A hobby robotics club plays indoor target games and wants a remotely driven robot that can look around corners for its driver. It is to be a four-wheeled rover, driven over WiFi, with a self-levelling camera turret. Beside the camera, the turret carries two closed toy pellet units and a small ranging laser whose dot can be swept across the picture. One robot is wanted.

The club already owns the equipment:
- a 12 V router board, 165 × 140 mm over its jacks
- a 56 mm round camera
- two 12 V pellet units, 24 × 100 × 23 mm plus barrel, fed with 6 mm pellets through a port in the top
- a 1 mW laser module, 12 × 30 mm

It runs on dry, firm floors. Players lift it, lean on it and push it. Anyone beside it must be able to stop every drive by hand, and to drive it with the pellet units and laser dead.

The maker is a one-person model workshop working in wood, light sheet metal and printed plastic. There is no money for moulds or dies, and all adjustment must be possible with hand tools.

| Target | Value |
|---|---|
| Quantity | 1 a year |
| Size, turret in any position | at most 370 wide, 330 long, 370 mm high |
| Mass | at most 3.2 kg |
| Clearance under the robot | at least 20 mm |
| Speed | at least 0.15 m/s |
| Running time | 1 h at 20 W average |
| Turret kept level on a side slope | 15° |
| View | 80° to each side, 12° down, 30° up |
| Pellets | 150 a side; 100 g in all |
| Hand on the middle of the head | 50 N down |
| Side push on the head, hull held | 25 N |
| Parts and materials, without the club's equipment | about 600 dollars |

## Design

**What the loads ask**

I plan with 2.5 kg. Adding up the pieces gives nearer 2.85 kg, so I size the drives for 28 N, or 7 N a wheel. The hard cases come from people: 50 N down on the head and 25 N sideways. One robot and 600 dollars rule out tooling and industrial actuators, so every moving axis starts from a hobby servo or a small gear motor.

**Four driven wheels and no steering gear**

Steered front wheels would scrub less. But a 72 × 36 mm wheel turned 30° about its centre reaches 16 mm further inward, and there are only 18 mm between rim and hull. That leaves no room for a knuckle. I therefore give each wheel its own continuous-rotation servo and steer by running one side faster.

The price is torque. A wheel dragged sideways can ask for 7 N × 0.75 friction × 36 mm = 0.19 N m. The servo stalls at 0.6 N m, and I rate it at a third of that, 0.20. The margin is thin, so an 8 mm rubber band round the tread keeps the contact narrow.

The wheel sits directly on the servo's horn, with its tread about 24 mm outside the servo's bearing. Under a leaning hand the wheel load reaches 20 N and tries to fold the wheel's top inward. A bought castor on the hull wall, 34 mm above the axle, meets the rim and takes 20 × 24 / 34 = 14 N. Slots in the servo bracket set its gap to 0.2 mm. Separate axles and bearings would do the same for more money and width.

**A glued plywood box**

The hull is 220 × 264 × 85 mm in 6 mm plywood. Folded aluminium would need a bend or rivets at every corner; plywood needs a router, a saw and glue. Rebates and housings locate the panels. The floor lies 48 mm up, and the lowest servo cases clear the ground by 26 mm. The router board stands on 10 mm posts, with the control board 40 mm above it.

**The order of the turret's axes**

Pan at the bottom, with roll and tilt above, would level the head on any slope at any heading. But the roll servo would then ride on the pan plate, and even on its side it is 20 mm high. The side push would act at least 58 mm above the pan bearing, where 38 mm is possible without it, and tip the plate half as hard again.

So roll comes first. A cradle rocks sideways on two 5 mm pins that lie fore and aft, and its servo stays on the hull floor. On a side slope the pan plate stays level at every heading. The cost is that when the head looks sideways, tilt and roll act about the same direction, and a fore-and-aft slope stays in the picture.

**Roll: sized by the push**

At the platform, the push acts 67 mm above the roll axis: 25 N × 67 mm = 1.7 N m. A 1.76 N m servo with a 22 mm horn, a 72 mm rod and a 28 mm crank gives at least 2.1 N m at stall and 0.70 rated. It holds the push briefly, not for long. On the hopper lids, 158 mm above the axis, the same push asks for 4.0 N m and overpowers it. That needs about twice the torque, or stops that catch the cradle; neither is in the model yet. On a slope the hull leans but the levelled turret stays upright, so its weight stands over the roll axis and adds little. Only if the turret itself leans 20° should weight ask for about 0.4 N m, an estimate; weight and a push at the platform together then take all that the servo has.

The roll axis lies 8 mm above the hull rim. At 20° the cradle's lower edge still clears the deck by about 1.3 mm. The pins run in brass bushes, one in a beech block on the deck and one in a hump on the rear wall.

**Pan: rollers carry, the servo only turns**

A servo shaft shouldn't carry a leaning hand, and a slewing ring costs too much for one robot. Four upturned castors, rated 5 kg each, carry the 4 mm plywood plate; hand and turret put about 18 N on each front one and less on the rear ones. The horn floats on its spline, so the rollers alone set the height.

The rollers support the plate only 27 mm from the axis. The side push tips it with 25 N × 38 mm = 0.95 N m, so the centre bolt must hold about 35 N, or 120 N if the push lands on the lids. This weak spot stays open: bolt and servo shaft must be pulled to that load, and if they give, the plate needs a hold-down ring or rollers further out. But a player who lifts the rover by its head would hang the hull on that bolt alone. So a 30 mm steel flange sits under the horn's disc, and two steel keepers on the cradle reach over its rim with 0.5 mm of play. If the bolt or the servo's shaft gives, they catch the hull. A jerk of three times the rover's 28 N puts 42 N on each keeper and about 115 MPa in the flange; this steel yields from about 140.

**Tilt and its stops**

A yoke of 1.5 mm steel strip holds the head on two pins. At its foot the push gives 25 × 29 / 10.5 mm³ = 69 MPa. The tilt servo rides behind the camera and pushes against a lug on the pan plate. It gives at least 1.1 N m at stall and 0.37 rated, against an estimated 0.20 for the loaded head.

Posts in the yoke's arms run in notches in the head's ears and stop it at −16.5° and +36.5°. A hand on the head's edge can overpower the servo, but the posts then take the load. They also hold the head up while the pins go in.

The head is a 130 × 74 × 5 mm plywood platform. A micro servo outside the right-hand hopper swings the laser 45° inward.

**Feeding pellets at every tilt**

Each pellet unit slides into a printed sleeve that is also its hopper's floor. The front funnel slopes 35° and the rear ramp 45°, so 20° and 10° remain at the ends of tilt. That is little, and pellets arch, so a small gear motor turns a bumped disc with a rubber finger beside the port. It is wired across the pellet unit and runs only while that fires. I expect a few last pellets to stay behind at full down tilt.

**How each family is made**

- Hull panels, hopper lids and the beech pieces are routed or sawn; turret and hopper panels are laser-cut plywood.
- Brackets, keepers, yoke and lugs are laser-cut steel with simple bends. The pan flange, cut from the same sheet, is glued under its horn and tapped through the horn's holes. The yoke's bush seats are drilled after bending, so that they line up.
- Wheels, hopper floors, ramps, stirrers and laser mounts are sintered nylon, since their shapes would otherwise need moulds.
- Roll bushes and tilt pins are turned; treads are glued strips of sheet rubber; rods are bent from 3 mm steel.
- The control board is etched from FR4 and soldered.
- Servos, castors, gear motors, collar, tilt bushes and fasteners are bought.

**Power and leads**

Ten NiMH cells give 12 V × 2 Ah = 24 Wh. A fuse and main switch feed everything, and the main switch is the stop. A second switch isolates the pellet units and laser. With 90° of pan each way I need no slip ring: the head's leads hang in a tilt loop of at least 85 mm and a pan loop of at least 160 mm, between cable ties. Plugs are keyed, and no two voltages share a kind.

**Assembly and service**

Wheel drives go onto the bare floor, and casters and switches onto loose walls, while every nut lies open. The walls and deck are then glued on, the roll drive fitted, and the nose closes the hull. Boards, wheels, cradle, pan plate and head follow. The battery comes out over the right wall for charging. Pellet units slide out forwards after one screw each, once their leads are freed, and the hopper lids lift off together.

**Check against the brief**

| Target | Verdict |
|---|---|
| Quantity | met: nothing needs a mould or die |
| Size | met: 328 wide, 293 long, about 335 high at the worst turret position |
| Mass | 2.5 kg planned, about 2.85 by pieces; to be weighed |
| Clearance | met: 26 mm |
| Speed | 0.18 m/s unloaded (48 rpm on 72 mm); to be tested under load |
| Running time | 24 Wh / 20 W = 1.2 h; to be tested |
| Side slope | missed for now: the range of 20° is enough, but the levelling firmware is still to be written; it has to turn the hull's lean into the roll servo's angle without answering every bump |
| View | met: 90° each side, 15° down, 35° up |
| Pellets | about 33 cm³ × 0.6 / 0.113 = 175 a side; count and feeding to be tested |
| 50 N down | met with the turret level: 6.6 MPa in the platform, where plywood breaks from about 30 along its face grain, and about 18 N on each front roller, rated 49; missed if the turret leans 20°, since a hand on the lids asks 50 N × 158 mm × sin 20° plus 0.4 for weight = 3.1 of 2.1 N m; the roll drive must be stronger or the cradle have stops |
| 25 N push | missed on the hopper lids, 4.0 of 2.1 N m, until the roll drive is stronger or the cradle has stops; at the platform the roll servo holds it only briefly: 1.7 of 2.1 N m with the turret level, and no margin if it leans 20°, where weight adds 0.4; centre bolt to be tested |
| Cost | not costed; hobby servos, plywood, glue and bought castors serve it, but the parts list must be priced before anything is ordered |

The other weak spots are the wheel servos' thin margin in a skid turn (friction must be measured on the club's floor, and above 0.79 they must be stronger), play in the rod ends, and joints without seals.

design.py (build123d, millimetres) builds the pieces and their assembly, and ends with product, the parts list, where each made piece names the folder of its shop programs. Its other words: bodies: what moves as one, the first standing still; joins: how the copies of a body hold; joints: a tree, each at 0 in the pose drawn; stops: copies that meet at the end of a range; loops: pins that close a linkage; rolls: how it runs on the floor; cables: drawn only; order: each copy with the way it comes from, and how far; show: about six seconds of the product at work; along: threaded on before the wire is fixed; yearly: how many are made in a year; spec: the ratings, loads, sizes and flows of such a product; drives: what moves each axis; tools: tool points with their payload. Part 1 of 4:

FILE: design.py
"""A four-wheeled WiFi rover with a self-levelling camera turret. x to its left, y to the rear, z up."""

import math

from build123d import *


# Stock, holes and fits
PLY = 6  # hull panels
TURRET_PLY = 5
PLATE_PLY = 4
HOPPER_PLY = 3
STRIP, STRIP_R = 1.5, 0.8  # the turret's steel and its inside bend radius
SHEET, SHEET_R = 2, 1.6  # the servo brackets' steel and its inside bend radius
CORNER = 2  # of steel that a hand can meet
M2_CLEAR, M3, M3_CLOSE, M3_CLEAR, M5_CLEAR = 2.2, 3, 3.2, 3.4, 5.3
M3_SLOT = 5  # where a piece is set before its screws are tightened
M3_SINK = 6.8  # ISO 10642 head
M3_NUT, WASHER_NUT, M3_LOCK_NUT, CAPTIVE_WASHERS = 2.4, 3, 4, 1.2  # heights
CLINCH_HOLE, CLINCH_SHANK, CLINCH_NUT = 4.2, 0.9, (6.3, 1.5)  # self-clinching M3 nuts and standoffs
INSERT_D, INSERT_L = 4, 4  # heat-set M3 insert
WOOD_CLEAR, WOOD_SINK, WOOD_PILOT, WOOD_PILOT_DEPTH = 2.7, 5.1, 1.8, 11  # 2.5 mm wood screw
TAPPING_CLEAR, TAPPING_PILOT = 2.4, 1.8  # 2.2 mm screw for plastics
PRINT_FIT = 0.2  # a side
DRILL_POINT = 118

# Standard servo: the ears' underside is z = 0, the output turns about z, the case's long end lies toward -x
SERVO_L, SERVO_W, SERVO_UP, SERVO_DOWN = 40.4, 20, 10, 26.7
SERVO_MID = -10.1  # middle of the case
SERVO_EARS, EAR_T, EAR_HOLE = 54.5, 2.5, 4.4
EAR_PITCH = (49.5, 10)
SERVO_WINDOW, LEAD_NOTCH = (41, 20.6), (2, 4.5)
SPLINE_D, SPLINE_TEETH, SPLINE_TOP, COLLAR_TOP = 5.9, 25, 15.4, 11.6
SERVO_LEAD_Z = -22.7
HORN_TOP, HORN_HUB = 17, 9
HORN_D, HORN_PCD, DISC_T = 20, 14, 3  # round horn
HORN_ARM, ARM_W, ARM_T = 22, 7, 2.5  # arm horn: from axis to hole, wide, thick

# Micro servo, laid out in the same way
MICRO_L, MICRO_W, MICRO_UP, MICRO_DOWN = 22.8, 12.2, 6.8, 15.9
MICRO_MID, MICRO_EARS, MICRO_PITCH, MICRO_EAR_HOLE = -5.3, 32.3, 27.8, 2
MICRO_PILOT, MICRO_PILOT_DEPTH = 1.6, 7  # for its ear screws
MICRO_COLLAR_TOP, MICRO_SPLINE_D, MICRO_SPLINE_TEETH, MICRO_SPLINE_TOP = 10.8, 4.8, 21, 13.8
MICRO_LEAD_Z = -11.9
MICRO_HORN_TOP, MICRO_HORN_HUB, MICRO_HORN_ARM, MICRO_HORN_W = 15, 7.2, 18, 4.4

# Casters: the plate lies on z = 0, the roller turns about x
ROLLER_D, ROLLER_W, ROLLER_Z, ROLLER_PIN = 14, 7, 11, 2.5
CASTER_PLATE, CASTER_T, CASTER_TRAIL, CASTER_PITCH = (27, 17), 1, 8, 20
FORK_W, FORK_T = 9.6, 0.8
CASTER_H = ROLLER_Z + ROLLER_D / 2

# Wheels and their drives
WHEEL_D, WHEEL_W = 72, 36
AXLE_Z = WHEEL_D / 2
FRONT_AXLE, REAR_AXLE = 26, 244
TREAD_T, TREAD_W, BAND_T, BAND_W = 1, 33, 0.5, 8
DRUM_R, DRUM_WALL = WHEEL_D / 2 - BAND_T - TREAD_T, 2.5
SIDE_CASTER_Y, SIDE_CASTER_Z = (FRONT_AXLE, REAR_AXLE - 3), 70
RIM_GAP = 0.2  # between the drum's inner rim and the side caster, set in the bracket's slots
WHEEL_RIM = CASTER_H + RIM_GAP - HORN_TOP
WHEEL_FACE = WHEEL_RIM + WHEEL_W
TREAD_MID = WHEEL_RIM + 0.5 + TREAD_W / 2
SIDEWALL_T, OPENING_D, BARREL_WALL, BARREL_DEPTH = 3.5, 41, 2, 13
LUGS, LUG_W, LUG_L, LUG_DEPTH = 28, 2, 6.5, 1.5
SPOKES, SPOKE_W, SPOKE_T, SPOKE_POSE = 3, 5, 4, 14
HUB_D, HUB_T, HUB_BORE, HUB_PILOT = 24, 7.5, 6.5, 1
BRACKET_L, BRACKET_DROP, BRACKET_FOOT, BRACKET_FOOT_R = 58.5, 12, 36, 10
BRACKET_PITCH, BRACKET_HOLE_IN, BRACKET_RELIEF = 30, 31, 5
BRACKET_WINDOW, BRACKET_WINDOW_IN = (40, 14, 4), 18  # lightens the foot

# Hull
HULL_W, HULL_L, RIM_Z, NOSE_LEAN = 220, 264, 133, 22
FLOOR_Z = AXLE_Z + BRACKET_DROP
FLOOR_TOP = FLOOR_Z + PLY
WALL_H = RIM_Z - FLOOR_Z
REBATE, NOSE_REBATE, CUTTER_R = 3, 2, 2
PANEL_W = HULL_W - 2 * (PLY - REBATE)  # floor, deck and rear wall reach into the side walls
REAR_Y = 254  # inner face of the rear wall
TONGUE_T, TONGUE_PLAY = 4, 0.1  # the rear wall's ends are cut to size, whatever the sheet measures; play a side
DECK_Y = 54  # rear edge of the deck
LEAN_TAN, LEAN_COS = math.tan(math.radians(NOSE_LEAN)), math.cos(math.radians(NOSE_LEAN))
NOSE_H = (RIM_Z - FLOOR_TOP) / LEAN_COS
LEAD_HOLE, LEAD_HOLE_D, LEAD_SPREAD = (12, 94), 16, 2.4  # for the wheel leads
GROMMET_D, GROMMET_BORE, GROMMET_LIP = 19, 12, 1.5
CLIP, CLIP_WALL, CLIP_Y = (14.4, 10, 8.4), 1.2, (60, 128, 185)  # under the floor

# Roll
ROLL_Z, ROLL_RANGE = 141, 20
BLOCK_Y, BLOCK_T, BLOCK_L, BLOCK_H, BLOCK_SLOPE, BLOCK_SHOULDER = 37, 12, 52, 16, 40, 8
ROLL_SCREW_PITCH = 28  # in block and hangers
BUSH_D, BUSH_BORE, BUSH_L, BUSH_FLANGE_D, BUSH_FLANGE_L, BUSH_SEAT = 7, 5.1, 6, 10, 7, 7.1
BLOCK_HOLE, END_FLOAT = 5.5, 0.15
BUSH_SEAT_DEPTH, BUSH_CHAMFER = 6.5, 0.3
PIVOT_D, PIVOT_L = 5, 55  # ground dowel pins, ISO 2338
PIVOT_SEAT, THRUST_D, THRUST_L, COLLAR_L, SET_SCREW_L = 5.1, 10, 5, 6, 4  # in the hangers; nylon washers; DIN 705 collar
HANGER_L, HANGER_T = 68, 12
CRANK = 28  # from the roll axis to the pushrod
CRADLE_W, CRADLE_Y, CRADLE_L = 72, 51, 170
CRADLE_Z = ROLL_Z + HANGER_T / 2
CRADLE_TOP = CRADLE_Z + TURRET_PLY
THRUST_STACK = BUSH_FLANGE_L + THRUST_L + 2 * END_FLOAT
FRONT_HANGER_Y, REAR_HANGER_Y = BLOCK_Y + BLOCK_T + THRUST_STACK, CRADLE_Y + CRADLE_L - HANGER_T  # their front faces
CRADLE_HOLE_Y, CRADLE_HOLE_D, CRADLE_TIE_Y = 57, 13, 73  # for the head's leads, behind the pan axis
ROLL_SERVO_X, ROLL_ROD = 50, 72
ROD_D, ROD_BEND, ROD_LIFT, ROD_THREAD, ROD_FLOAT = 3, 4.5, 4.7, 5.3, 0.2
ROD_END, ROLL_ROD_END, TILT_ROD_END = (t + M3_LOCK_NUT + 1 for t in (ARM_T, HANGER_T, STRIP))  # through horn, hanger and anchor

# Pan
PAN_Y, PAN_POSE, PAN_RANGE = 130, 25, 90
PAN_SERVO_TURN = -90  # the case lies along the cradle
FRONT_TRACK, REAR_TRACK = (38, 45), (52, 149)  # the rollers' radius, and degrees from straight ahead
PAN_CASTERS = [(r, s * angle, s * trail) for (r, angle), trail in ((FRONT_TRACK, -1), (REAR_TRACK, 1)) for s in (1, -1)]  # the last is the side that the fork trails to
PLATE_W, PLATE_D = 146, 84
PLATE_TAIL_R = REAR_TRACK[0] + ROLLER_W / 2 + 1  # the plate's rear edge bows out over the rear rollers
PLATE_TIE_Y, PLATE_FINGER = 62, (17, 66, 3)  # holds the leads clear of the rollers: wide, out to, corners
PLATE_Z = CRADLE_TOP + CASTER_H
PLATE_TOP = PLATE_Z + PLATE_PLY
FLANGE_D, KEEPER_W, KEEPER_PLAY = 30, 8, 0.5  # keepers on the cradle reach over a flange under the horn's disc, and catch the hull if the centre bolt gives
KEEPER_X, KEEPER_FOOT, KEEPER_PITCH = (11, 17.5), (27, 18), (44, 10)  # from the pan axis to the lip's end and the leg's outer face; to the foot's end, and its width
KEEPER_H = CASTER_H - DISC_T + KEEPER_PLAY + STRIP
YOKE_D = 28
YOKE_SCREW_PITCH = 124
YOKE_LIP, YOKE_LIP_X, YOKE_LIP_GAP = 7, 66, 24
YOKE_ABOVE_PIN, YOKE_TAB_ABOVE_PIN, YOKE_TAB, YOKE_CORNER = 6, 8.5, 18, 3

# Tilt; the head's own origin is the middle of the tilt axis
TILT_RISE, TILT_POSE, TILT_RANGE = 29, 9, (-15, 35)
PLATFORM_W, PLATFORM_Y = 130, (-32, 42)
PIN_NOTCH, ROD_NOTCH_X, ROD_NOTCH_Y = (3, 8), (-6, 17), 27
TRUNNION_X, TRUNNION_D, TRUNNION_EAR_W, TRUNNION_EAR_DROP = 42, 42, 26, 13
EAR_X = PLATFORM_W / 2 + STRIP_R + STRIP  # outer face of the trunnion's ear
TILT_BUSH_BORE, TILT_BUSH_D, TILT_BUSH_L, TILT_BUSH_FLANGE, TILT_FLOAT = 6, 8, 4, (12, 1), 0.3  # float a side
YOKE_X = EAR_X + TILT_FLOAT + TILT_BUSH_FLANGE[1] + STRIP
TILT_OVERRUN, STOP_R, STOP_L, STOP_PLAY = 1.5, 13, 5, 0.3  # a post in each arm runs in a notch of the ear, and stops it so many degrees past the range
TILT_STOPS = (TILT_RANGE[0] - TILT_OVERRUN, TILT_RANGE[1] + TILT_OVERRUN)
STUB_D, RIGHT_STUB_L = 3, 5.5  # the right pin's end
PIN_D, PIN_L = 5.95, 4.5  # both pins' journals
PIN_THREAD, PIN_THREAD_L, PIN_RELIEF, PIN_CHAMFER, PIN_SLOT = 3, 4.5, (2.3, 1), 0.4, (1, 0.8)
TILT_SERVO_AT, TILT_ROD = (-6, 27, 30), 48
TILT_BRACKET_W, TILT_BRACKET_FOOT, TILT_BRACKET_HOLES = 28, 22, (15, 16)  # holes: from the web, apart
HEAD_TIE_AT, TIE_TAB = (50, 25), (4, 17)  # on a tab of that bracket: beyond the tie, wide
ANCHOR_AT, ANCHOR_R = (33, 4.5), 3.5  # the rod's hole, behind the pan axis and above the plate
ANCHOR_X = TILT_SERVO_AT[0] + HORN_TOP - ARM_T  # in line with the horn's inner face
ANCHOR_FOOT_X, ANCHOR_FOOT_Y, ANCHOR_SCREWS = -12, 17.5, ((-6.5, 22), (2.5, 22))

# Head
GUN_X, GUN_W, GUN_H, GUN_Y = 50, 24, 23, (-36, 64)
GUN_Z = TURRET_PLY + STRIP + TURRET_PLY
BARREL_D, BARREL_BORE, BARREL_Z, MUZZLE_Y, SHROUD_Y, SHROUD_COLLAR, GUN_LEDGE = 8, 6.1, 13, -95, -70, (14, 4), (20, 3, 4)
FEED_Y, FEED_D = -9, 7  # the unit's port, for 6 mm pellets
HOPPER_W, HOPPER_L, HOPPER_H, HOPPER_Y = 30, 116, 51, -38
HOPPER_IN_W, HOPPER_IN_L = HOPPER_W - 2 * HOPPER_PLY, HOPPER_L - 2 * HOPPER_PLY
HOPPER_IN_Y = (HOPPER_Y + HOPPER_PLY, HOPPER_Y + HOPPER_L - HOPPER_PLY)
FLOOR_T, FLOOR_GAP, FLOOR_RIM, SKIN, FLOOR_HOLE = 1.5, 0.5, 5, 1.2, (70, 4)  # the hopper's floor; its hole is for the stirrer's leads
HOPPER_Z = GUN_Z + GUN_H + FLOOR_GAP + FLOOR_T
SLEEVE_LEGS, SLEEVE_JAW, SLEEVE_SLIT, SLEEVE_WINDOW, SLEEVE_STOP = ((-21, -12), (33, 42)), (24, 32), 1, (16, 20, 3), (12, 2, 4)  # round the unit
SLEEVE_SCREW_Y, JAW_SCREW_Z = (-15, 15, 37), 8.5
FUNNEL_Z, FUNNEL_SLOPE, RAMP_SLOPE = 2, 35, 45  # funnel and ramp fall to the port at every tilt
STIRRER_D, STIRRER_T, STIRRER_Z, STIRRER_GAP, STIRRER_HUB, STIRRER_L = 20, 1.5, 12, 0.4, 8, 11.5
BUMPS, BUMP_AT, BUMP_R, BUMP_H = 3, 7.5, 5, 1  # on its face
FINGER_D, FINGER_OUT, FINGER_GRIP, FINGER_THROW, GLUE_GAP = 4, 10, 4, 1, 0.05
STIRRER_Y = FEED_Y + FEED_D / 2 + 0.1  # its face; the bumps pass a pellet that has entered the port
MOTOR_W, MOTOR_H, MOTOR_GEARS, MOTOR_CAN, MOTOR_BACK, MOTOR_BOSS, MOTOR_BOSS_H = 12, 10, 9, 15, 27, 4, 0.8  # N20 gear motor
MOTOR_SHAFT, MOTOR_FLAT, MOTOR_SHAFT_L, MOTOR_TAG_PITCH = 3, 2.5, 10, 8
MOTOR_SCREW_PITCH, MOTOR_SCREW_CLEAR, MOTOR_BEHIND, MOTOR_WALL = 9, 1.8, 15, 1.6  # M1.6; its front behind the stirrer's face
LID_T = 9
LID_SPIGOT, LID_PLAY, LID_CHAMFER, LID_WALL, LID_SKIN, LID_RIB, LID_POCKET_R = 3, 0.6, 1, 6.5, 3, 12, 4  # its rib closes on the ramp's top
RAMP_TOP = HOPPER_H - LID_SPIGOT - 0.5
CROSS_ROD_D, CROSS_ROD_Z = 3, 6
CROSS_ROD_GRIP, CROSS_ROD_HOLE = 4.5, (3.1, 5)  # in the lids
CROSS_ROD_L = 2 * GUN_X - HOPPER_W + 2 * CROSS_ROD_GRIP
CAMERA_D, CAMERA_L, CAMERA_Y, CAMERA_Z = 54, 34, -31, 35.5
BEZEL_D, HOOD_D, HOOD_DEPTH, FOCUS_D, LENS_D = 56, 50, 6, 30, 21.5
LED_D, LED_R, LED_SPREAD = 6, 20, 28
HOOD_STEPS, LENS_STEPS = ((HOOD_D, 2), (HOOD_D - 1.5, 4), (HOOD_D - 3, HOOD_DEPTH)), ((19, 0.6), (16, 1.4), (13, 2.2))  # diameter, depth
MIC_D, MIC_AT = 9, (-27, 19.5)
SENDER = ((16, 34), (2, 15), (-34, -20))  # the transmitter's case
SEAT_W, SEAT_H = 62, 31
SEAT_D, SEAT_Y, SEAT_SCREW_PITCH, SEAT_PIVOT_Z, BOSS_DEPTH = 26, -17, 40, 26, 8
LASER_PIVOT, LASER_RANGE = (-78.5, -23), 45
MICRO_END = LASER_PIVOT[1] - MICRO_MID - MICRO_L / 2
SHELF_Z = 23.7  # the underside of the micro servo's ears
LASER_BOX_X, LASER_BOX_Y, LASER_BOX_Z, LASER_BOX_WALL, LASER_BOX_FLOOR = (-102, -68.5), (-30, -14), (35, 64), 1.6, 5.5
LASER_AT, LASER_D, LASER_L, LASER_PROUD, LASER_CAP = (-89, 50), 12, 26, 7, (10, 4)
LASER_SLEEVE_D, LASER_SLEEVE_L = 15.6, 10
HOLDER_SCREWS = ((-58, -27), (-46, -27))
HEAD_SENSOR_AT = (25.5, 17)

# Electrics
SENSOR, SENSOR_PLUG = (18, 32, 4), (13, 8)  # its plug: along, top
HULL_SENSOR_AT = (-4, 68)
BATTERY, BATTERY_AT = (51, 72, 29), (-47.5, 57)  # ten AA cells
XT30, XT30_NOSE, XT30_GRIP, XT30_PITCH, XT30_AT = (5.2, 10, 10.2), (3.8, 6, 8.8), 4, 5, (159, 95)  # the battery's connector, on the right wall
STRAP_W, STRAP_T, STRAP_SLOT, STRAP_SLOT_L = 20, 1.5, 4, 20.5
STACK_AT, STACK_PITCH, LOW_POST, HIGH_POST, BOARD_T = (17, 202), (150, 80), 10, 40, 1.6
ROUTER_W, ROUTER_Y = 165, (113, 246)
ROUTER_Z = FLOOR_TOP + LOW_POST
JACK_PITCH, JACK_Z, JACK_D, JACK_L, JACK_HOLE = 120, 9, 11, 7, 17.5  # RP-TNC
ANTENNA_PLUG_D, ANTENNA_PLUG_L = 15, 24  # its coupling nut
NETWORK_AT, NETWORK_WINDOW = (17, 72), (84, 20, 4)  # in the rear wall, for RJ45 plugs
DC_BARREL, DC_BODY, DC_BOOT = (5.5, 9.5), (10, 12), (7, 22)  # the router's angled 5.5 x 2.1 plug
ANTENNA_Y, ANTENNA_STEP, ANTENNA_H = 277, 77, 109
BOARD = (160, 90)
BOARD_Z = ROUTER_Z + BOARD_T + HIGH_POST
PANEL_X, PANEL_HOLE = -84, 12.2  # for M12 x 1 bushes
MAIN_SWITCH_Z, ARM_SWITCH_Z, FUSE_Z = 116, 94, 72
TOGGLE_THROW, TOGGLE_PIVOT, TOGGLE_DEPTH, TOGGLE_TAGS = 26, 7.8, 28, (-9.5, 0)
FUSE_DEPTH = 30
TIE_W, TIE_T, TIE_HEAD, TIE_PITCH, BUNDLE_H = 2.5, 1, (3.6, 4.7, 4), 9.5, 4.8  # cable ties round the head's leads
POWER_PIN_HOLE = 1.7
SERIES = {"VH": (3.96, 13), "KK": (2.54, 13), "XH": (2.5, 9.8), "PH": (2, 8)}  # pitch, height when plugged
SHROUDS = {"XH": (4.9, 5.75, 7), "PH": (3.9, 4.5, 6)}  # longer than the row of pins by, wide, high
PLUG_KINDS = {  # series, ways. Each supply has its own, and the wide ones use only their outer contacts, which no narrower plug spans
    "Power plug": ("VH", 2), "Three-way plug": ("KK", 3), "Four-way plug": ("KK", 4), "Laser plug": ("PH", 2), "Serial plug": ("PH", 3),
    "Camera plug": ("XH", 2), "Router plug": ("XH", 3), "Unit plug": ("XH", 4), "Arming plug": ("XH", 5),
}
SOCKETS = {  # on the control board: x, y, turn, kind
    "battery": (-73, -12, 90, "Power plug"), "router power": (-73, 2, 90, "Router plug"), "arm switch": (-73, 24, 90, "Arming plug"),
    **{name: (20 + 11 * k, -35.5, 90, "Three-way plug") for k, name in enumerate(("front right wheel", "rear right wheel", "front left wheel", "rear left wheel", "laser servo"))},
    **{name: (28 + 11 * k, 35.5, -90, "Three-way plug") for k, name in enumerate(("pan servo", "tilt servo", "roll servo"))},
    "left pellet unit": (72.5, -26, 0, "Unit plug"), "right pellet unit": (72.5, -18, 0, "Unit plug"), "laser": (73, -10, 0, "Laser plug"), "camera": (73, -2.5, 0, "Camera plug"),
    "hull sensor": (71, 6, 0, "Four-way plug"), "head sensor": (71, 15, 0, "Four-way plug"), "router serial": (73, 24, 0, "Serial plug"),
}

UP = (Align.CENTER, Align.CENTER, Align.MIN)
DOWN = (Align.CENTER, Align.CENTER, Align.MAX)
SIDES = (1, -1)


def grid(dx, dy, x=0, y=0):
    """The four corners of a hole pattern."""
    return [(x + i * dx / 2, y + j * dy / 2) for i in SIDES for j in SIDES]


def span(x, y, z, mode=Mode.ADD):
    """A block between limits, in the part that is being built."""
    with Locations((sum(x) / 2, sum(y) / 2, sum(z) / 2)):
        Box(abs(x[1] - x[0]), abs(y[1] - y[0]), abs(z[1] - z[0]), mode=mode)


def drilled(at, along, d, depth):
    """A blind hole that ends in the drill's point, in the part that is being built."""
    tip = d / 2 / math.tan(math.radians(DRILL_POINT / 2))
    with Locations(Plane(at, z_dir=along)):
        Cylinder(d / 2, depth, align=UP, mode=Mode.SUBTRACT)
    with Locations(Plane(at, z_dir=along).offset(depth)):
        Cone(d / 2, 0, tip, align=UP, mode=Mode.SUBTRACT)


def bent(plane, corner, legs, t, r):
    """The section of a right-angle bend: its outer corner, and how far each leg runs from there."""
    (u, v), (a, b) = corner, legs
    i, j = math.copysign(t, a), math.copysign(t, b)
    with BuildSketch(plane) as section:
        with BuildLine():
            Polyline((u, v), (u + a, v), (u + a, v + j), (u + i, v + j), (u + i, v + b), (u, v + b), close=True)
        make_face()
        fillet(section.vertices().sort_by_distance((u + i, v + j, 0))[0], r)
        fillet(section.vertices().sort_by_distance((u, v, 0))[0], r + t)
    return section.sketch


def elbow(pivot, anchor, rod, side):
    """Where a horn about pivot meets a rod from anchor."""
    reach = math.dist(pivot, anchor)
    angle = math.atan2(anchor[1] - pivot[1], anchor[0] - pivot[0]) + side * math.acos((HORN_ARM**2 + reach**2 - rod**2) / (2 * HORN_ARM * reach))
    return pivot[0] + HORN_ARM * math.cos(angle), pivot[1] + HORN_ARM * math.sin(angle)


def frame(at, z=(0, 0, 1), x=None):
    return Plane(at, x_dir=x, z_dir=z).location


def point(place, x=0, y=0, z=0):
    return tuple(round(v, 3) for v in (place * Pos(x, y, z)).position)


def way(place, x, y, z):
    return tuple(round(v, 5) for v in (place * Pos(x, y, z)).position - place.position)


# Where the links and units lie
FLIP = Rot(180, 0, 0)
CORNERS = {"front left": (1, FRONT_AXLE, -1), "front right": (-1, FRONT_AXLE, -1), "rear left": (1, REAR_AXLE, 1), "rear right": (-1, REAR_AXLE, 1)}
WHEEL_SERVOS = [frame((s * HULL_W / 2, y, AXLE_Z), (s, 0, 0), (0, end, 0)) for s, y, end in CORNERS.values()]
WHEEL_OUTPUTS = [servo * Rot(0, 0, SPOKE_POSE) for servo in WHEEL_SERVOS]
WHEEL_HORNS = [output * Pos(0, 0, HORN_TOP) for output in WHEEL_OUTPUTS]
SIDE_CASTERS = [frame((s * HULL_W / 2, y, SIDE_CASTER_Z), (s, 0, 0), (0, 0, -s)) for y in SIDE_CASTER_Y for s in SIDES]
ROLL_SERVO = frame((ROLL_SERVO_X, FRONT_HANGER_Y + HORN_TOP, FLOOR_TOP + BRACKET_DROP), (0, -1, 0), (-1, 0, 0))
BRACKETS = [frame((s * HULL_W / 2, y + end * SERVO_MID, AXLE_Z), (s, 0, 0), (0, s, 0)) for s, y, end in CORNERS.values()] + [ROLL_SERVO * Pos(SERVO_MID, 0, 0)]
BRACKET_HOLES = [bracket * Pos(s * BRACKET_PITCH / 2, BRACKET_DROP, -BRACKET_HOLE_IN) * Rot(90, 0, 0) for bracket in BRACKETS for s in SIDES]
POSTS = grid(*STACK_PITCH, *STACK_AT)
ROLL_PIN = elbow((ROLL_SERVO_X, FLOOR_TOP + BRACKET_DROP), (CRANK, ROLL_Z), ROLL_ROD, 1)
ROLL_HORN = frame(ROLL_SERVO.position, (0, -1, 0), (ROLL_PIN[0] - ROLL_SERVO_X, 0, ROLL_PIN[1] - FLOOR_TOP - BRACKET_DROP))
ROLL_LINK = frame((ROLL_PIN[0], FRONT_HANGER_Y, ROLL_PIN[1]), (0, -1, 0), (CRANK - ROLL_PIN[0], 0, ROLL_Z - ROLL_PIN[1]))
HANGER_MIDS = (FRONT_HANGER_Y + HANGER_T / 2, REAR_HANGER_Y + HANGER_T / 2)
CRADLE = Pos(0, PAN_Y, CRADLE_Z)
PAN_SERVO = CRADLE * Pos(0, 0, TURRET_PLY) * Rot(0, 0, PAN_SERVO_TURN)
CRADLE_CASTERS = [CRADLE * Rot(0, 0, angle - 90) * Pos(r, 0, TURRET_PLY) * Rot(0, 0, 90 - 90 * trail) for r, angle, trail in PAN_CASTERS]
CASTER_HOLES = [Pos(s * CASTER_PITCH / 2, CASTER_TRAIL, 0) for s in SIDES]
EAR_HOLES = [Pos(x, y, 0) for x, y in grid(*EAR_PITCH, SERVO_MID)]
HORN_HOLES = [Rot(0, 0, 90 * k) * Pos(HORN_PCD / 2, 0, 0) for k in range(4)]
PAN = Pos(0, PAN_Y, PLATE_TOP) * Rot(0, 0, PAN_POSE)
PAN_HORN = PAN * Pos(0, 0, -PLATE_PLY - HORN_TOP)  # the horn floats 1 above its seat on the spline, so that the rollers alone set the plate's height
PAN_OUTPUT = PAN_SERVO * Rot(0, 0, PAN_POSE - PAN_SERVO_TURN)
HEAD = PAN * Pos(0, 0, TILT_RISE) * Rot(-TILT_POSE, 0, 0)
TILT_SERVO = HEAD * frame(TILT_SERVO_AT, (1, 0, 0), (0, 0, -1))
ANCHOR_PIN = point(HEAD.inverse() * PAN, ANCHOR_X, *ANCHOR_AT)[1:]
TILT_PIN = elbow(TILT_SERVO_AT[1:], ANCHOR_PIN, TILT_ROD, 1)
TILT_HORN = HEAD * frame(TILT_SERVO_AT, (1, 0, 0), (0, TILT_PIN[0] - TILT_SERVO_AT[1], TILT_PIN[1] - TILT_SERVO_AT[2]))
TILT_LINK = HEAD * frame((ANCHOR_X, *TILT_PIN), (-1, 0, 0), (0, ANCHOR_PIN[0] - TILT_PIN[0], ANCHOR_PIN[1] - TILT_PIN[1]))
TILT_PINS = [HEAD * frame((s * EAR_X, 0, 0), (s, 0, 0), (0, 1, 0)) for s in SIDES]
TILT_BUSHES = [PAN * frame((s * (YOKE_X - STRIP), 0, TILT_RISE), (-s, 0, 0)) for s in SIDES]
STOP_AT = point(Pos(0, 0, TILT_RISE) * Rot(-sum(TILT_STOPS) / 2, 0, 0), z=-STOP_R)[1:]
TILT_BRACKET_SCREWS = [(TILT_SERVO_AT[0] - TILT_BRACKET_HOLES[0], TILT_SERVO_AT[1] + s * TILT_BRACKET_HOLES[1] / 2) for s in SIDES]
SEAT_SCREWS = [(s * SEAT_SCREW_PITCH / 2, SEAT_Y) for s in SIDES]
YOKE_SCREWS = [(s * YOKE_SCREW_PITCH / 2, 0) for s in SIDES]
HUB_SCREWS = [(s * HORN_PCD / 2, 0) for s in SIDES]
GUN_SCREWS = [(s * GUN_X, y) for s in SIDES for y in SLEEVE_SCREW_Y]
GUNS = [HEAD * Pos(s * GUN_X, 0, GUN_Z) for s in SIDES]
SLEEVES = [HEAD * Pos(s * GUN_X, 0, 0) for s in SIDES]
HOPPERS = [HEAD * Pos(s * GUN_X, HOPPER_Y + HOPPER_L / 2, HOPPER_Z) for s in SIDES]
STIRRERS = [HEAD * frame((s * GUN_X, STIRRER_Y, HOPPER_Z + STIRRER_Z), (0, -1, 0), (1, 0, 0)) for s in SIDES]
MOTORS = [stirrer * Pos(0, 0, -MOTOR_BEHIND) for stirrer in STIRRERS]
MOTOR_HOLES = [(s * MOTOR_SCREW_PITCH / 2, 0) for s in SIDES]
TIES = {"head": HEAD * frame((TILT_SERVO_AT[0] - SHEET, *HEAD_TIE_AT), (-1, 0, 0), (0, 0, 1)), "pan plate": PAN * Pos(0, PLATE_TIE_Y, 0),
        "cradle": CRADLE * Pos(0, CRADLE_TIE_Y, TURRET_PLY) * Rot(0, 0, 180)}  # the leads run through them along y
CAMERA = HEAD * frame((0, CAMERA_Y, CAMERA_Z), (0, -1, 0), (1, 0, 0))
LASER_SERVO = HEAD * Pos(*LASER_PIVOT, SHELF_Z) * Rot(0, 0, -90)
MICRO_HOLES = [MICRO_MID + s * MICRO_PITCH / 2 for s in SIDES]
LASER = HEAD * frame((LASER_AT[0], LASER_BOX_Y[0] - LASER_PROUD, LASER_AT[1]), (0, -1, 0), (1, 0, 0))
SWITCHES = [frame((PANEL_X, REAR_Y, z), (0, 1, 0), (1, 0, 0)) for z in (MAIN_SWITCH_Z, ARM_SWITCH_Z)]
FUSE = frame((PANEL_X, REAR_Y + PLY, FUSE_Z), (0, 1, 0), (1, 0, 0))
ROUTER = Pos(*STACK_AT, ROUTER_Z)
JACKS = [(STACK_AT[0] + s * JACK_PITCH / 2, ROUTER_Z + JACK_Z) for s in SIDES]
CONTROL = Pos(*STACK_AT, BOARD_Z)
PLUGS = {name: CONTROL * Pos(x, y, BOARD_T) * Rot(0, 0, turn) for name, (x, y, turn, _) in SOCKETS.items()}
BATTERY_PLUG = Pos(PLY + XT30[0] / 2 - HULL_W / 2, *XT30_AT)
STRAP_X = BATTERY[0] / 2 + STRAP_T / 2


# Hull
def make_floor():
    with BuildPart() as floor:
        with BuildSketch():
            Rectangle(PANEL_W, REAR_Y + PLY, align=(Align.CENTER, Align.MIN))
            with Locations(*[point(hole)[:2] for hole in BRACKET_HOLES]):
                Circle(M3_CLEAR / 2, mode=Mode.SUBTRACT)
            with Locations(LEAD_HOLE):
                Circle(LEAD_HOLE_D / 2, mode=Mode.SUBTRACT)
            with Locations(*[(BATTERY_AT[0] + s * STRAP_X, BATTERY_AT[1] + STRAP_W / 2) for s in SIDES]):
                SlotOverall(STRAP_SLOT_L, STRAP_SLOT, rotation=90, mode=Mode.SUBTRACT)
        extrude(amount=PLY)
        with Locations(*[frame((x, y, 0), (0, 0, -1)) for x, y in POSTS]):
            CounterSinkHole(M3_CLEAR / 2, M3_SINK / 2, counter_sink_angle=90)
    return floor.part


def wall_outline():
    """A side wall seen from inside: x to the rear, y up from the floor's underside. Its front edge lies in the nose's rebate."""
    front = (PLY - NOSE_REBATE) / LEAN_COS - PLY * LEAN_TAN
    return [(front, 0), (HULL_L, 0), (HULL_L, WALL_H), (front + WALL_H * LEAN_TAN, WALL_H)]


WALL_HOLES = [(y + CASTER_TRAIL, SIDE_CASTER_Z - FLOOR_Z + s * CASTER_PITCH / 2) for y in SIDE_CASTER_Y for s in SIDES]


def make_right_wall():
    with BuildPart() as wall:
        with BuildSketch():
            Polygon(*wall_outline(), align=None)
            with Locations(*WALL_HOLES):
                Circle(M3_CLEAR / 2, mode=Mode.SUBTRACT)
        extrude(amount=PLY)
        with BuildSketch(Plane.XY.offset(PLY)):  # rebates for floor and deck, housing for the rear wall
            Rectangle(HULL_L, PLY, align=(Align.MIN, Align.MIN))
            with Locations((REAR_Y - TONGUE_PLAY, 0)):
                Rectangle(TONGUE_T + 2 * TONGUE_PLAY, WALL_H, align=(Align.MIN, Align.MIN))
            with Locations((0, WALL_H - PLY)):
                RectangleRounded(DECK_Y + CUTTER_R, 2 * PLY, CUTTER_R, align=(Align.MIN, Align.MIN))
        extrude(amount=-REBATE, mode=Mode.SUBTRACT)
    return wall.part


def make_left_wall():
    with BuildPart() as wall:
        add(make_right_wall())
        mirror(about=Plane.YZ, mode=Mode.REPLACE)
    return wall.part


def make_rear_wall():
    """Seen from behind: x to the rover's right, y up from the floor, z outward. The hump on top is the rear pivot block."""
    top = RIM_Z - FLOOR_TOP
    with BuildPart() as wall:
        with BuildSketch() as outline:
            Rectangle(PANEL_W, top, align=(Align.CENTER, Align.MIN))
            with Locations((0, top)):
                Trapezoid(BLOCK_L, BLOCK_H, 90 - BLOCK_SLOPE, align=(Align.CENTER, Align.MIN))
            fillet(outline.vertices().group_by(Axis.Y)[-1], BLOCK_SHOULDER)
            fillet([v for v in outline.vertices() if abs(abs(v.X) - BLOCK_L / 2) < 0.1], 2 * CUTTER_R)
            with Locations((0, ROLL_Z - FLOOR_TOP)):
                Circle(BUSH_SEAT / 2, mode=Mode.SUBTRACT)
            with Locations(*[(-x, z - FLOOR_TOP) for x, z in JACKS]):
                Circle(JACK_HOLE / 2, mode=Mode.SUBTRACT)
            with Locations(*[(-PANEL_X, z - FLOOR_TOP) for z in (MAIN_SWITCH_Z, ARM_SWITCH_Z, FUSE_Z)]):
                Circle(PANEL_HOLE / 2, mode=Mode.SUBTRACT)
            with Locations((-NETWORK_AT[0], NETWORK_AT[1] - FLOOR_TOP)):
                RectangleRounded(*NETWORK_WINDOW, mode=Mode.SUBTRACT)
        extrude(amount=PLY)
        for s in SIDES:
            span((s * (PANEL_W / 2 - REBATE), s * PANEL_W / 2), (0, top), (TONGUE_T, PLY), Mode.SUBTRACT)
    return wall.part


NOSE_SECTION = [(0, 0), (NOSE_H, 0), (NOSE_H + PLY * LEAN_TAN, PLY), (PLY * LEAN_TAN, PLY)]


def make_nose_plate():
    """y up the slope, z inward. Both long edges are bevelled level."""
    with BuildPart() as nose:
        with BuildSketch(Plane.YZ):
            Polygon(*NOSE_SECTION, align=None)
        extrude(amount=HULL_W / 2, both=True)
        for s in SIDES:  # rebates for the side walls
            span((s * (HULL_W / 2 - PLY), s * HULL_W / 2), (0, NOSE_H + PLY), (PLY - NOSE_REBATE, PLY), Mode.SUBTRACT)
    return nose.part


DECK_FRONT = PLY / LEAN_COS + (RIM_Z - FLOOR_TOP) * LEAN_TAN
DECK_SECTION = [(DECK_FRONT - PLY * LEAN_TAN, 0), (DECK_Y, 0), (DECK_Y, PLY), (DECK_FRONT, PLY)]
BLOCK_SCREWS = [(s * ROLL_SCREW_PITCH / 2, BLOCK_Y + BLOCK_T / 2) for s in SIDES]


def make_deck():
    with BuildPart() as deck:
        with BuildSketch(Plane.YZ):
            Polygon(*DECK_SECTION, align=None)
        extrude(amount=PANEL_W / 2, both=True)
        with Locations(*[frame((x, y, 0), (0, 0, -1)) for x, y in BLOCK_SCREWS]):
            CounterSinkHole(WOOD_CLEAR / 2, WOOD_SINK / 2, counter_sink_angle=90)
    return deck.part


def make_pivot_block():
    with BuildPart() as block:
        with BuildSketch(Plane.XZ) as outline:
            Trapezoid(BLOCK_L, BLOCK_H, 90 - BLOCK_SLOPE, align=(Align.CENTER, Align.MIN))
            fillet(outline.vertices().group_by(Axis.Y)[-1], BLOCK_SHOULDER)
            with Locations((0, ROLL_Z - RIM_Z)):
                Circle(BLOCK_HOLE / 2, mode=Mode.SUBTRACT)
        extrude(amount=BLOCK_T / 2, both=True)
        drilled((0, BLOCK_T / 2, ROLL_Z - RIM_Z), (0, -1, 0), BUSH_SEAT, BUSH_SEAT_DEPTH)
        for x, _ in BLOCK_SCREWS:
            drilled((x, 0, 0), (0, 0, 1), WOOD_PILOT, WOOD_PILOT_DEPTH)
    return block.part


def make_pivot_bush():
    """The flange stands on z = 0, the shank points down."""
    with BuildPart() as bush:
        Cylinder(BUSH_FLANGE_D / 2, BUSH_FLANGE_L, align=UP)
        Cylinder(BUSH_D / 2, BUSH_L, align=DOWN)
        Cylinder(BUSH_BORE / 2, 3 * BUSH_L, mode=Mode.SUBTRACT)
        rims = bush.edges().filter_by(GeomType.CIRCLE).group_by(Axis.Z)
        chamfer([rims[0].sort_by(SortBy.RADIUS)[-1], *rims[-1]], BUSH_CHAMFER)
    return bush.part


def make_servo_bracket():
    """The web lies under the servo's ears, the foot runs along its case."""
    with BuildPart() as bracket:
        extrude(bent(Plane.YZ, (BRACKET_DROP, 0), (-BRACKET_DROP - SERVO_W / 2, -BRACKET_FOOT), SHEET, SHEET_R), BRACKET_L / 2, both=True)
        fillet(bracket.edges().filter_by(Axis.Z).group_by(Axis.Y)[0], CORNER)
        fillet(bracket.edges().filter_by(Axis.Y).group_by(Axis.Z)[0], BRACKET_FOOT_R)
        span((-SERVO_WINDOW[0] / 2, SERVO_WINDOW[0] / 2), (-SERVO_W, SERVO_W), (-BRACKET_RELIEF, 0), Mode.SUBTRACT)
        with Locations(*grid(*EAR_PITCH)):  # tapped
            Cylinder(M3 / 2, 2 * SHEET, mode=Mode.SUBTRACT)
        with BuildSketch(Plane.XZ.offset(-BRACKET_DROP)):
            with Locations(*[(s * BRACKET_PITCH / 2, -BRACKET_HOLE_IN) for s in SIDES]):
                SlotOverall(M3_SLOT, M3_CLEAR, rotation=90)
            with Locations((0, -BRACKET_WINDOW_IN)):
                RectangleRounded(*BRACKET_WINDOW)
        extrude(amount=SHEET, mode=Mode.SUBTRACT)
    return bracket.part


# Wheels: z = 0 is the horn's face, +z is outward
def make_wheel():
    inner, opening, hub = DRUM_R - DRUM_WALL, OPENING_D / 2, HUB_D / 2
    barrel = WHEEL_FACE - BARREL_DEPTH
    with BuildPart() as wheel:
        with BuildSketch(Plane.XZ) as drum:
            Polygon((inner, WHEEL_RIM), (DRUM_R, WHEEL_RIM), (DRUM_R, WHEEL_FACE), (opening, WHEEL_FACE), (opening, barrel), (opening + BARREL_WALL, barrel),
                    (opening + BARREL_WALL, WHEEL_FACE - SIDEWALL_T), (inner, WHEEL_FACE - SIDEWALL_T), align=None)
            fillet(drum.vertices().group_by(Axis.Y)[-1].sort_by(Axis.X)[-1], 2)
            fillet(drum.vertices().group_by(Axis.Y)[-1].sort_by(Axis.X)[0], 1)
        revolve(axis=Axis.Z)
        with BuildSketch(Plane.XY.offset(WHEEL_FACE)):  # notches round the shoulder
            with PolarLocations(DRUM_R, LUGS):
                SlotOverall(2 * LUG_L, LUG_W)
        extrude(amount=-LUG_DEPTH, mode=Mode.SUBTRACT)
        with Locations((0, 0, -HUB_PILOT)):
            Cylinder(hub, HUB_T + HUB_PILOT, align=UP)
        with BuildSketch(*[Plane.XZ.rotated((0, 0, 360 * k / SPOKES)) for k in range(SPOKES)]):  # dished spokes
            Polygon((hub - 1.5, HUB_T - SPOKE_T - 2), (hub + 0.5, HUB_T - SPOKE_T - 2), (opening + 1.5, barrel - 2), (opening + 1.5, barrel + SPOKE_T),
                    (opening - 0.5, barrel + SPOKE_T), (hub - 1.5, HUB_T), align=None)
        extrude(amount=SPOKE_W / 2, both=True)
        with Locations((0, 0, -HUB_PILOT)):  # pilot for the round horn, with a lead-in
            Cone(HORN_D / 2 + PRINT_FIT + 0.3, HORN_D / 2 + PRINT_FIT, HUB_PILOT, align=UP, mode=Mode.SUBTRACT)
        Cylinder(HUB_BORE / 2, HUB_T, align=UP, mode=Mode.SUBTRACT)
        with Locations(*HORN_HOLES):
            Cylinder(M3_CLEAR / 2, HUB_T, align=UP, mode=Mode.SUBTRACT)
    return wheel.part


def wrap(r, t, w):
    with BuildPart() as ring:
        Cylinder(r + t, w)
        Cylinder(r, w, mode=Mode.SUBTRACT)
    return ring.part


def make_tread():
    return wrap(DRUM_R, TREAD_T, TREAD_W)


def make_tread_band():
    return wrap(DRUM_R + TREAD_T, BAND_T, BAND_W)


# Roll
def make_roll_hanger():
    with BuildPart() as hanger:
        with BuildSketch(Plane.XZ):
            Rectangle(HANGER_L, HANGER_T)
            Circle(PIVOT_SEAT / 2, mode=Mode.SUBTRACT)
            with Locations((CRANK, 0)):
                Circle(M3_CLOSE / 2, mode=Mode.SUBTRACT)
        extrude(amount=HANGER_T / 2, both=True)
        with Locations(*[(s * ROLL_SCREW_PITCH / 2, 0, HANGER_T / 2) for s in SIDES]):
            Hole(WOOD_PILOT / 2)
    return hanger.part


CRADLE_SCREWS = [(s * ROLL_SCREW_PITCH / 2, y - PAN_Y) for y in HANGER_MIDS for s in SIDES]
KEEPER_SCREWS = grid(*KEEPER_PITCH)


def servo_window():
    """For a standard servo's case, with a notch at +x for its lead."""
    with BuildSketch() as window:
        Rectangle(*SERVO_WINDOW)
        with Locations((SERVO_WINDOW[0] / 2, 0)):
            Rectangle(*LEAD_NOTCH, align=(Align.MIN, Align.CENTER))
    return window.sketch


def tie_holes(y):
    return [(s * TIE_PITCH / 2, y) for s in SIDES]


def cradle_outline():
    """About the pan axis."""
    holes = [PAN_SERVO * hole for hole in EAR_HOLES] + [caster * hole for caster in CRADLE_CASTERS for hole in CASTER_HOLES]
    with BuildSketch() as outline:
        with Locations((0, CRADLE_Y + CRADLE_L / 2 - PAN_Y)):
            Rectangle(CRADLE_W, CRADLE_L)
        with Locations(Rot(0, 0, PAN_SERVO_TURN) * Pos(SERVO_MID, 0)):
            add(servo_window(), mode=Mode.SUBTRACT)
        with Locations((0, CRADLE_HOLE_Y)):
            Circle(CRADLE_HOLE_D / 2, mode=Mode.SUBTRACT)
        with Locations(*[point(CRADLE.inverse() * hole)[:2] for hole in holes], *KEEPER_SCREWS, *tie_holes(CRADLE_TIE_Y)):
            Circle(M3_CLEAR / 2, mode=Mode.SUBTRACT)
    return outline.sketch


def make_cradle():
    with BuildPart() as cradle:
        extrude(cradle_outline(), TURRET_PLY)
        with Locations(*[(x, y, TURRET_PLY) for x, y in CRADLE_SCREWS]):
            CounterSinkHole(WOOD_CLEAR / 2, WOOD_SINK / 2, counter_sink_angle=90)
    return cradle.part


def pushrod(length, far_end):
    """Both ends are bent down through their holes and threaded M3; z = 0 is the horn's face."""
    with BuildPart() as rod:
        with BuildLine() as path:
            FilletPolyline((0, 0, -ROD_END), (0, 0, ROD_LIFT), (length, 0, ROD_LIFT), (length, 0, -far_end), radius=ROD_BEND)
        with BuildSketch(Plane.XY.offset(-ROD_END)):
            Circle(ROD_D / 2)
        sweep(path=path.line)
    return rod.part


def make_roll_rod():
    return pushrod(ROLL_ROD, ROLL_ROD_END)


def make_tilt_rod():
    return pushrod(TILT_ROD, TILT_ROD_END)


# Pan
def pan_plate_outline():
    with BuildSketch() as outline:
        Circle(PLATE_TAIL_R)
        split(bisect_by=Plane.XZ, keep=Keep.BOTTOM)
        RectangleRounded(*PLATE_FINGER, align=(Align.CENTER, Align.MIN))
        Rectangle(PLATE_W, PLATE_D)
        with Locations((0, 0), *HUB_SCREWS, *YOKE_SCREWS, *ANCHOR_SCREWS, *tie_holes(PLATE_TIE_Y)):
            Circle(M3_CLEAR / 2, mode=Mode.SUBTRACT)
    return outline.sketch


def make_pan_plate():
    with BuildPart() as plate:
        extrude(pan_plate_outline(), PLATE_PLY)
    return plate.part


def make_pan_flange():
    """Lies under the horn's disc, which is z = 0; the hub screws run through both."""
    with BuildPart() as flange:
        Cylinder(FLANGE_D / 2, STRIP, align=DOWN)
        Cylinder(HORN_HUB / 2 + PRINT_FIT, 3 * STRIP, mode=Mode.SUBTRACT)
        with Locations(*HUB_SCREWS):  # tapped
            Cylinder(M3 / 2, 3 * STRIP, mode=Mode.SUBTRACT)
    return flange.part


def make_pan_keeper():
    """Stands on the cradle at z = 0, with its lip over the flange; the pan axis is the origin."""
    (tip, leg), (end, wide) = KEEPER_X, KEEPER_FOOT
    with BuildPart() as keeper:
        extrude(bent(Plane.XZ, (leg - STRIP, 0), (end - leg + STRIP, KEEPER_H / 2), STRIP, STRIP_R), KEEPER_W / 2, both=True)
        extrude(bent(Plane.XZ, (leg, KEEPER_H), (tip - leg, -KEEPER_H / 2), STRIP, STRIP_R), KEEPER_W / 2, both=True)
        span((leg + STRIP_R, end), (-wide / 2, wide / 2), (0, STRIP))
        with Locations(*[(x, y) for x, y in KEEPER_SCREWS if x > 0]):
            Cylinder(M3_CLEAR / 2, 2 * STRIP, mode=Mode.SUBTRACT)
    return keeper.part


YOKE_LIPS = ((1, -YOKE_LIP_X, YOKE_LIP_X), (-1, YOKE_LIP_GAP / 2, YOKE_LIP_X), (-1, -YOKE_LIP_X, -YOKE_LIP_GAP / 2))  # side, from x, to x


def make_yoke():
    """A U of strip with stiffening lips; the left arm ends in a tab."""
    tab, zone = TILT_RISE + YOKE_TAB_ABOVE_PIN, STRIP + STRIP_R
    with BuildPart() as yoke:
        extrude(bent(Plane.XZ, (-YOKE_X, 0), (YOKE_X, TILT_RISE + YOKE_ABOVE_PIN), STRIP, STRIP_R), YOKE_D / 2, both=True)
        extrude(bent(Plane.XZ, (YOKE_X, 0), (-YOKE_X, TILT_RISE), STRIP, STRIP_R), YOKE_D / 2, both=True)
        extrude(bent(Plane.XZ, (YOKE_X - STRIP, tab), (YOKE_TAB + STRIP, -YOKE_TAB_ABOVE_PIN), STRIP, STRIP_R), YOKE_D / 2, both=True)
        fillet(yoke.edges().filter_by(Axis.Z).group_by(Axis.X)[-1], YOKE_CORNER)
        fillet(yoke.edges().filter_by(Axis.X).filter_by_position(Axis.X, -YOKE_X, STRIP - YOKE_X).group_by(Axis.Z)[-1], YOKE_CORNER)
        for s, x0, x1 in YOKE_LIPS:
            extrude(bent(Plane.YZ.offset(x0), (s * (YOKE_D / 2 + zone), 0), (-2 * s * zone, YOKE_LIP), STRIP, STRIP_R), x1 - x0, dir=(1, 0, 0))
        with Locations((0, 0), *HUB_SCREWS, *YOKE_SCREWS):
            Cylinder(M3_CLEAR / 2, 2 * STRIP, mode=Mode.SUBTRACT)
        with Locations(frame((0, 0, TILT_RISE), (1, 0, 0))):
            Cylinder(TILT_BUSH_D / 2, 2 * YOKE_X, mode=Mode.SUBTRACT)
        with Locations(frame((0, *STOP_AT), (1, 0, 0))):
            Cylinder(CLINCH_HOLE / 2, 2 * YOKE_X, mode=Mode.SUBTRACT)
    return yoke.part


def make_tilt_anchor():
    """A lug on the pan plate for the tilt rod"""
    y, z = ANCHOR_AT
    with BuildPart() as anchor:
        extrude(bent(Plane.XZ.offset(-y), (ANCHOR_X + STRIP, 0), (-ANCHOR_R, z), STRIP, STRIP_R), ANCHOR_R, both=True)
        span((ANCHOR_FOOT_X, ANCHOR_X - STRIP_R), (ANCHOR_FOOT_Y, y + ANCHOR_R), (0, STRIP))
        with Locations(frame((ANCHOR_X, y, z), (1, 0, 0))):
            Cylinder(ANCHOR_R, STRIP, align=UP)
            Cylinder(M3_CLOSE / 2, STRIP, align=UP, mode=Mode.SUBTRACT)
        with Locations(*ANCHOR_SCREWS):
            Cylinder(M3_CLEAR / 2, 2 * STRIP, mode=Mode.SUBTRACT)
    return anchor.part


# Head
def platform_outline():
    with BuildSketch() as outline:
        with Locations((0, sum(PLATFORM_Y) / 2)):
            Rectangle(PLATFORM_W, PLATFORM_Y[1] - PLATFORM_Y[0])
        with Locations(*[(s * PLATFORM_W / 2, 0) for s in SIDES]):  # room for the tilt pins' nuts
            Rectangle(2 * PIN_NOTCH[0], PIN_NOTCH[1], mode=Mode.SUBTRACT)
        with Locations((ROD_NOTCH_X[0], ROD_NOTCH_Y)):
            Rectangle(ROD_NOTCH_X[1] - ROD_NOTCH_X[0], PLATFORM_Y[1], align=(Align.MIN, Align.MIN), mode=Mode.SUBTRACT)
        with Locations(*GUN_SCREWS):
            Circle(M3_CLOSE / 2, mode=Mode.SUBTRACT)
    return outline.sketch


def make_platform():
    with BuildPart() as platform:
        extrude(platform_outline(), TURRET_PLY)
        with Locations(*[frame((x, y, 0), (0, 0, -1)) for x, y in SEAT_SCREWS + TILT_BRACKET_SCREWS]):
            CounterSinkHole(M3_CLEAR / 2, M3_SINK / 2, counter_sink_angle=90)
        with Locations(*HOLDER_SCREWS):
            Hole(TAPPING_CLEAR / 2)
    return platform.part

def trunnion_ear():
    """The ear below the tilt axis, which is the origin. Its notch sits on the stop post while the pins go in, and its ends are the stops."""
    swing = TILT_STOPS[1] - TILT_STOPS[0] - 2 * math.degrees(STOP_PLAY / STOP_R)
    with BuildSketch() as ear:
        Rectangle(TRUNNION_EAR_W, TRUNNION_EAR_DROP, align=(Align.CENTER, Align.MAX))
        fillet(ear.vertices().group_by(Axis.Y)[0], CORNER)
        with BuildLine(mode=Mode.PRIVATE):
            run = CenterArc((0, 0), STOP_R, -90 - swing / 2, swing)
        SlotArc(run, CLINCH_HOLE + 2 * STOP_PLAY, mode=Mode.SUBTRACT)
    return ear.sketch


TRUNNION_SCREWS = [(GUN_X, y) for y in SLEEVE_SCREW_Y if abs(y) < TRUNNION_D / 2]


def make_trunnion_plate():
    """Lies on the platform's end; its ear hangs down and carries the tilt pin."""
    top = TURRET_PLY + STRIP
    with BuildPart() as plate:
        extrude(bent(Plane.XZ, (EAR_X, top), (-top, -top), STRIP, STRIP_R), TRUNNION_EAR_W / 2, both=True)
        span((TRUNNION_X, PLATFORM_W / 2), (-TRUNNION_D / 2, TRUNNION_D / 2), (TURRET_PLY, top))
        extrude(Plane.YZ.offset(EAR_X) * trunnion_ear(), STRIP, dir=(-1, 0, 0))
        with Locations(frame((EAR_X, 0, 0), (1, 0, 0))):
            Cylinder(CLINCH_HOLE / 2, 2 * STRIP, mode=Mode.SUBTRACT)
        with Locations(*[(x, y, top) for x, y in TRUNNION_SCREWS]):
            Hole(M3_CLOSE / 2, STRIP)
    return plate.part


def tilt_pin(stub):
    """Its shoulder is z = 0; the M3 end points down, the journal and its slotted end up."""
    r, m, (neck, relief), c, length = PIN_D / 2, PIN_THREAD / 2, PIN_RELIEF, PIN_CHAMFER, PIN_L + stub
    end = [(STUB_D / 2, PIN_L), (STUB_D / 2, length - c), (STUB_D / 2 - c, length)] if stub else []
    with BuildPart() as pin:
        with BuildSketch(Plane.XZ):
            Polygon((0, -PIN_THREAD_L), (m - c, -PIN_THREAD_L), (m, c - PIN_THREAD_L), (m, -relief), (neck / 2, -relief), (neck / 2, 0),
                    (r, 0), (r, PIN_L - c), (r - c, PIN_L), *end, (0, length), align=None)
        revolve(axis=Axis.Z)
        with Locations((0, 0, length)):
            Box(PIN_D, *PIN_SLOT, align=DOWN, mode=Mode.SUBTRACT)
    return pin.part


def make_left_tilt_pin():
    return tilt_pin(0)


def make_right_tilt_pin():
    return tilt_pin(RIGHT_STUB_L)


TILT_BRACKET_MID = TILT_SERVO_AT[2] - SERVO_MID - TURRET_PLY  # the window's middle above the platform
TILT_BRACKET_H = TILT_BRACKET_MID + BRACKET_L / 2
TAB_AT = (TILT_SERVO_AT[1] - HEAD_TIE_AT[0], HEAD_TIE_AT[1] - TURRET_PLY)  # the tie's place on the web


def make_tilt_bracket():
    """Holds the tilt servo upright behind the camera"""
    with BuildPart() as bracket:
        extrude(bent(Plane.XZ, (0, 0), (TILT_BRACKET_FOOT, TILT_BRACKET_H), SHEET, SHEET_R), TILT_BRACKET_W / 2, both=True)
        fillet(bracket.edges().filter_by(Axis.X).group_by(Axis.Z)[-1], CORNER)
        with BuildSketch(Plane.YZ):
            with Locations((TAB_AT[0] - TIE_TAB[0], TAB_AT[1])):
                RectangleRounded(-TAB_AT[0], TIE_TAB[1], CORNER, align=(Align.MIN, Align.CENTER))
        extrude(amount=SHEET)
        with BuildSketch(Plane.YZ):
            with Locations(*[(TAB_AT[0], TAB_AT[1] + s * TIE_PITCH / 2) for s in SIDES]):
                Circle(M3_CLEAR / 2)
            with Locations((0, TILT_BRACKET_MID)):
                add(servo_window(), rotation=-90)
                with Locations(*grid(*EAR_PITCH[::-1])):
                    Circle(M3_CLOSE / 2)
        extrude(amount=SHEET, mode=Mode.SUBTRACT)
        with Locations(*[(TILT_BRACKET_HOLES[0], s * TILT_BRACKET_HOLES[1] / 2) for s in SIDES]):
            Hole(M3_CLEAR / 2)
    return bracket.part


def make_camera_seat():
    with BuildPart() as seat:
        for s in SIDES:
            extrude(bent(Plane.XZ, (s * SEAT_W / 2, 0), (-s * SEAT_W / 2, SEAT_H), STRIP, STRIP_R), SEAT_D / 2, both=True)
        fillet(seat.edges().filter_by(Axis.X).group_by(Axis.Z)[-1], CORNER)
        with Locations(*[(x, 0) for x, _ in SEAT_SCREWS]):
            Hole(M3_CLEAR / 2)
        with Locations(frame((0, 0, SEAT_PIVOT_Z), (1, 0, 0))):
            Cylinder(M3_CLEAR / 2, SEAT_W, mode=Mode.SUBTRACT)
    return seat.part


def panel(w, l):
    with BuildPart() as board:
        Box(w, l, HOPPER_PLY, align=UP)
    return board.part


def make_hopper_side():
    return panel(HOPPER_H, HOPPER_IN_L)


def make_hopper_end():
    return panel(HOPPER_W, HOPPER_H)


HOPPER_MID = HOPPER_Y + HOPPER_L / 2
JAW_SCREW_Y = sum(SLEEVE_JAW) / 2
INSERT_Z = {y: TURRET_PLY + STRIP * (abs(y) < TRUNNION_D / 2) for y in SLEEVE_SCREW_Y}
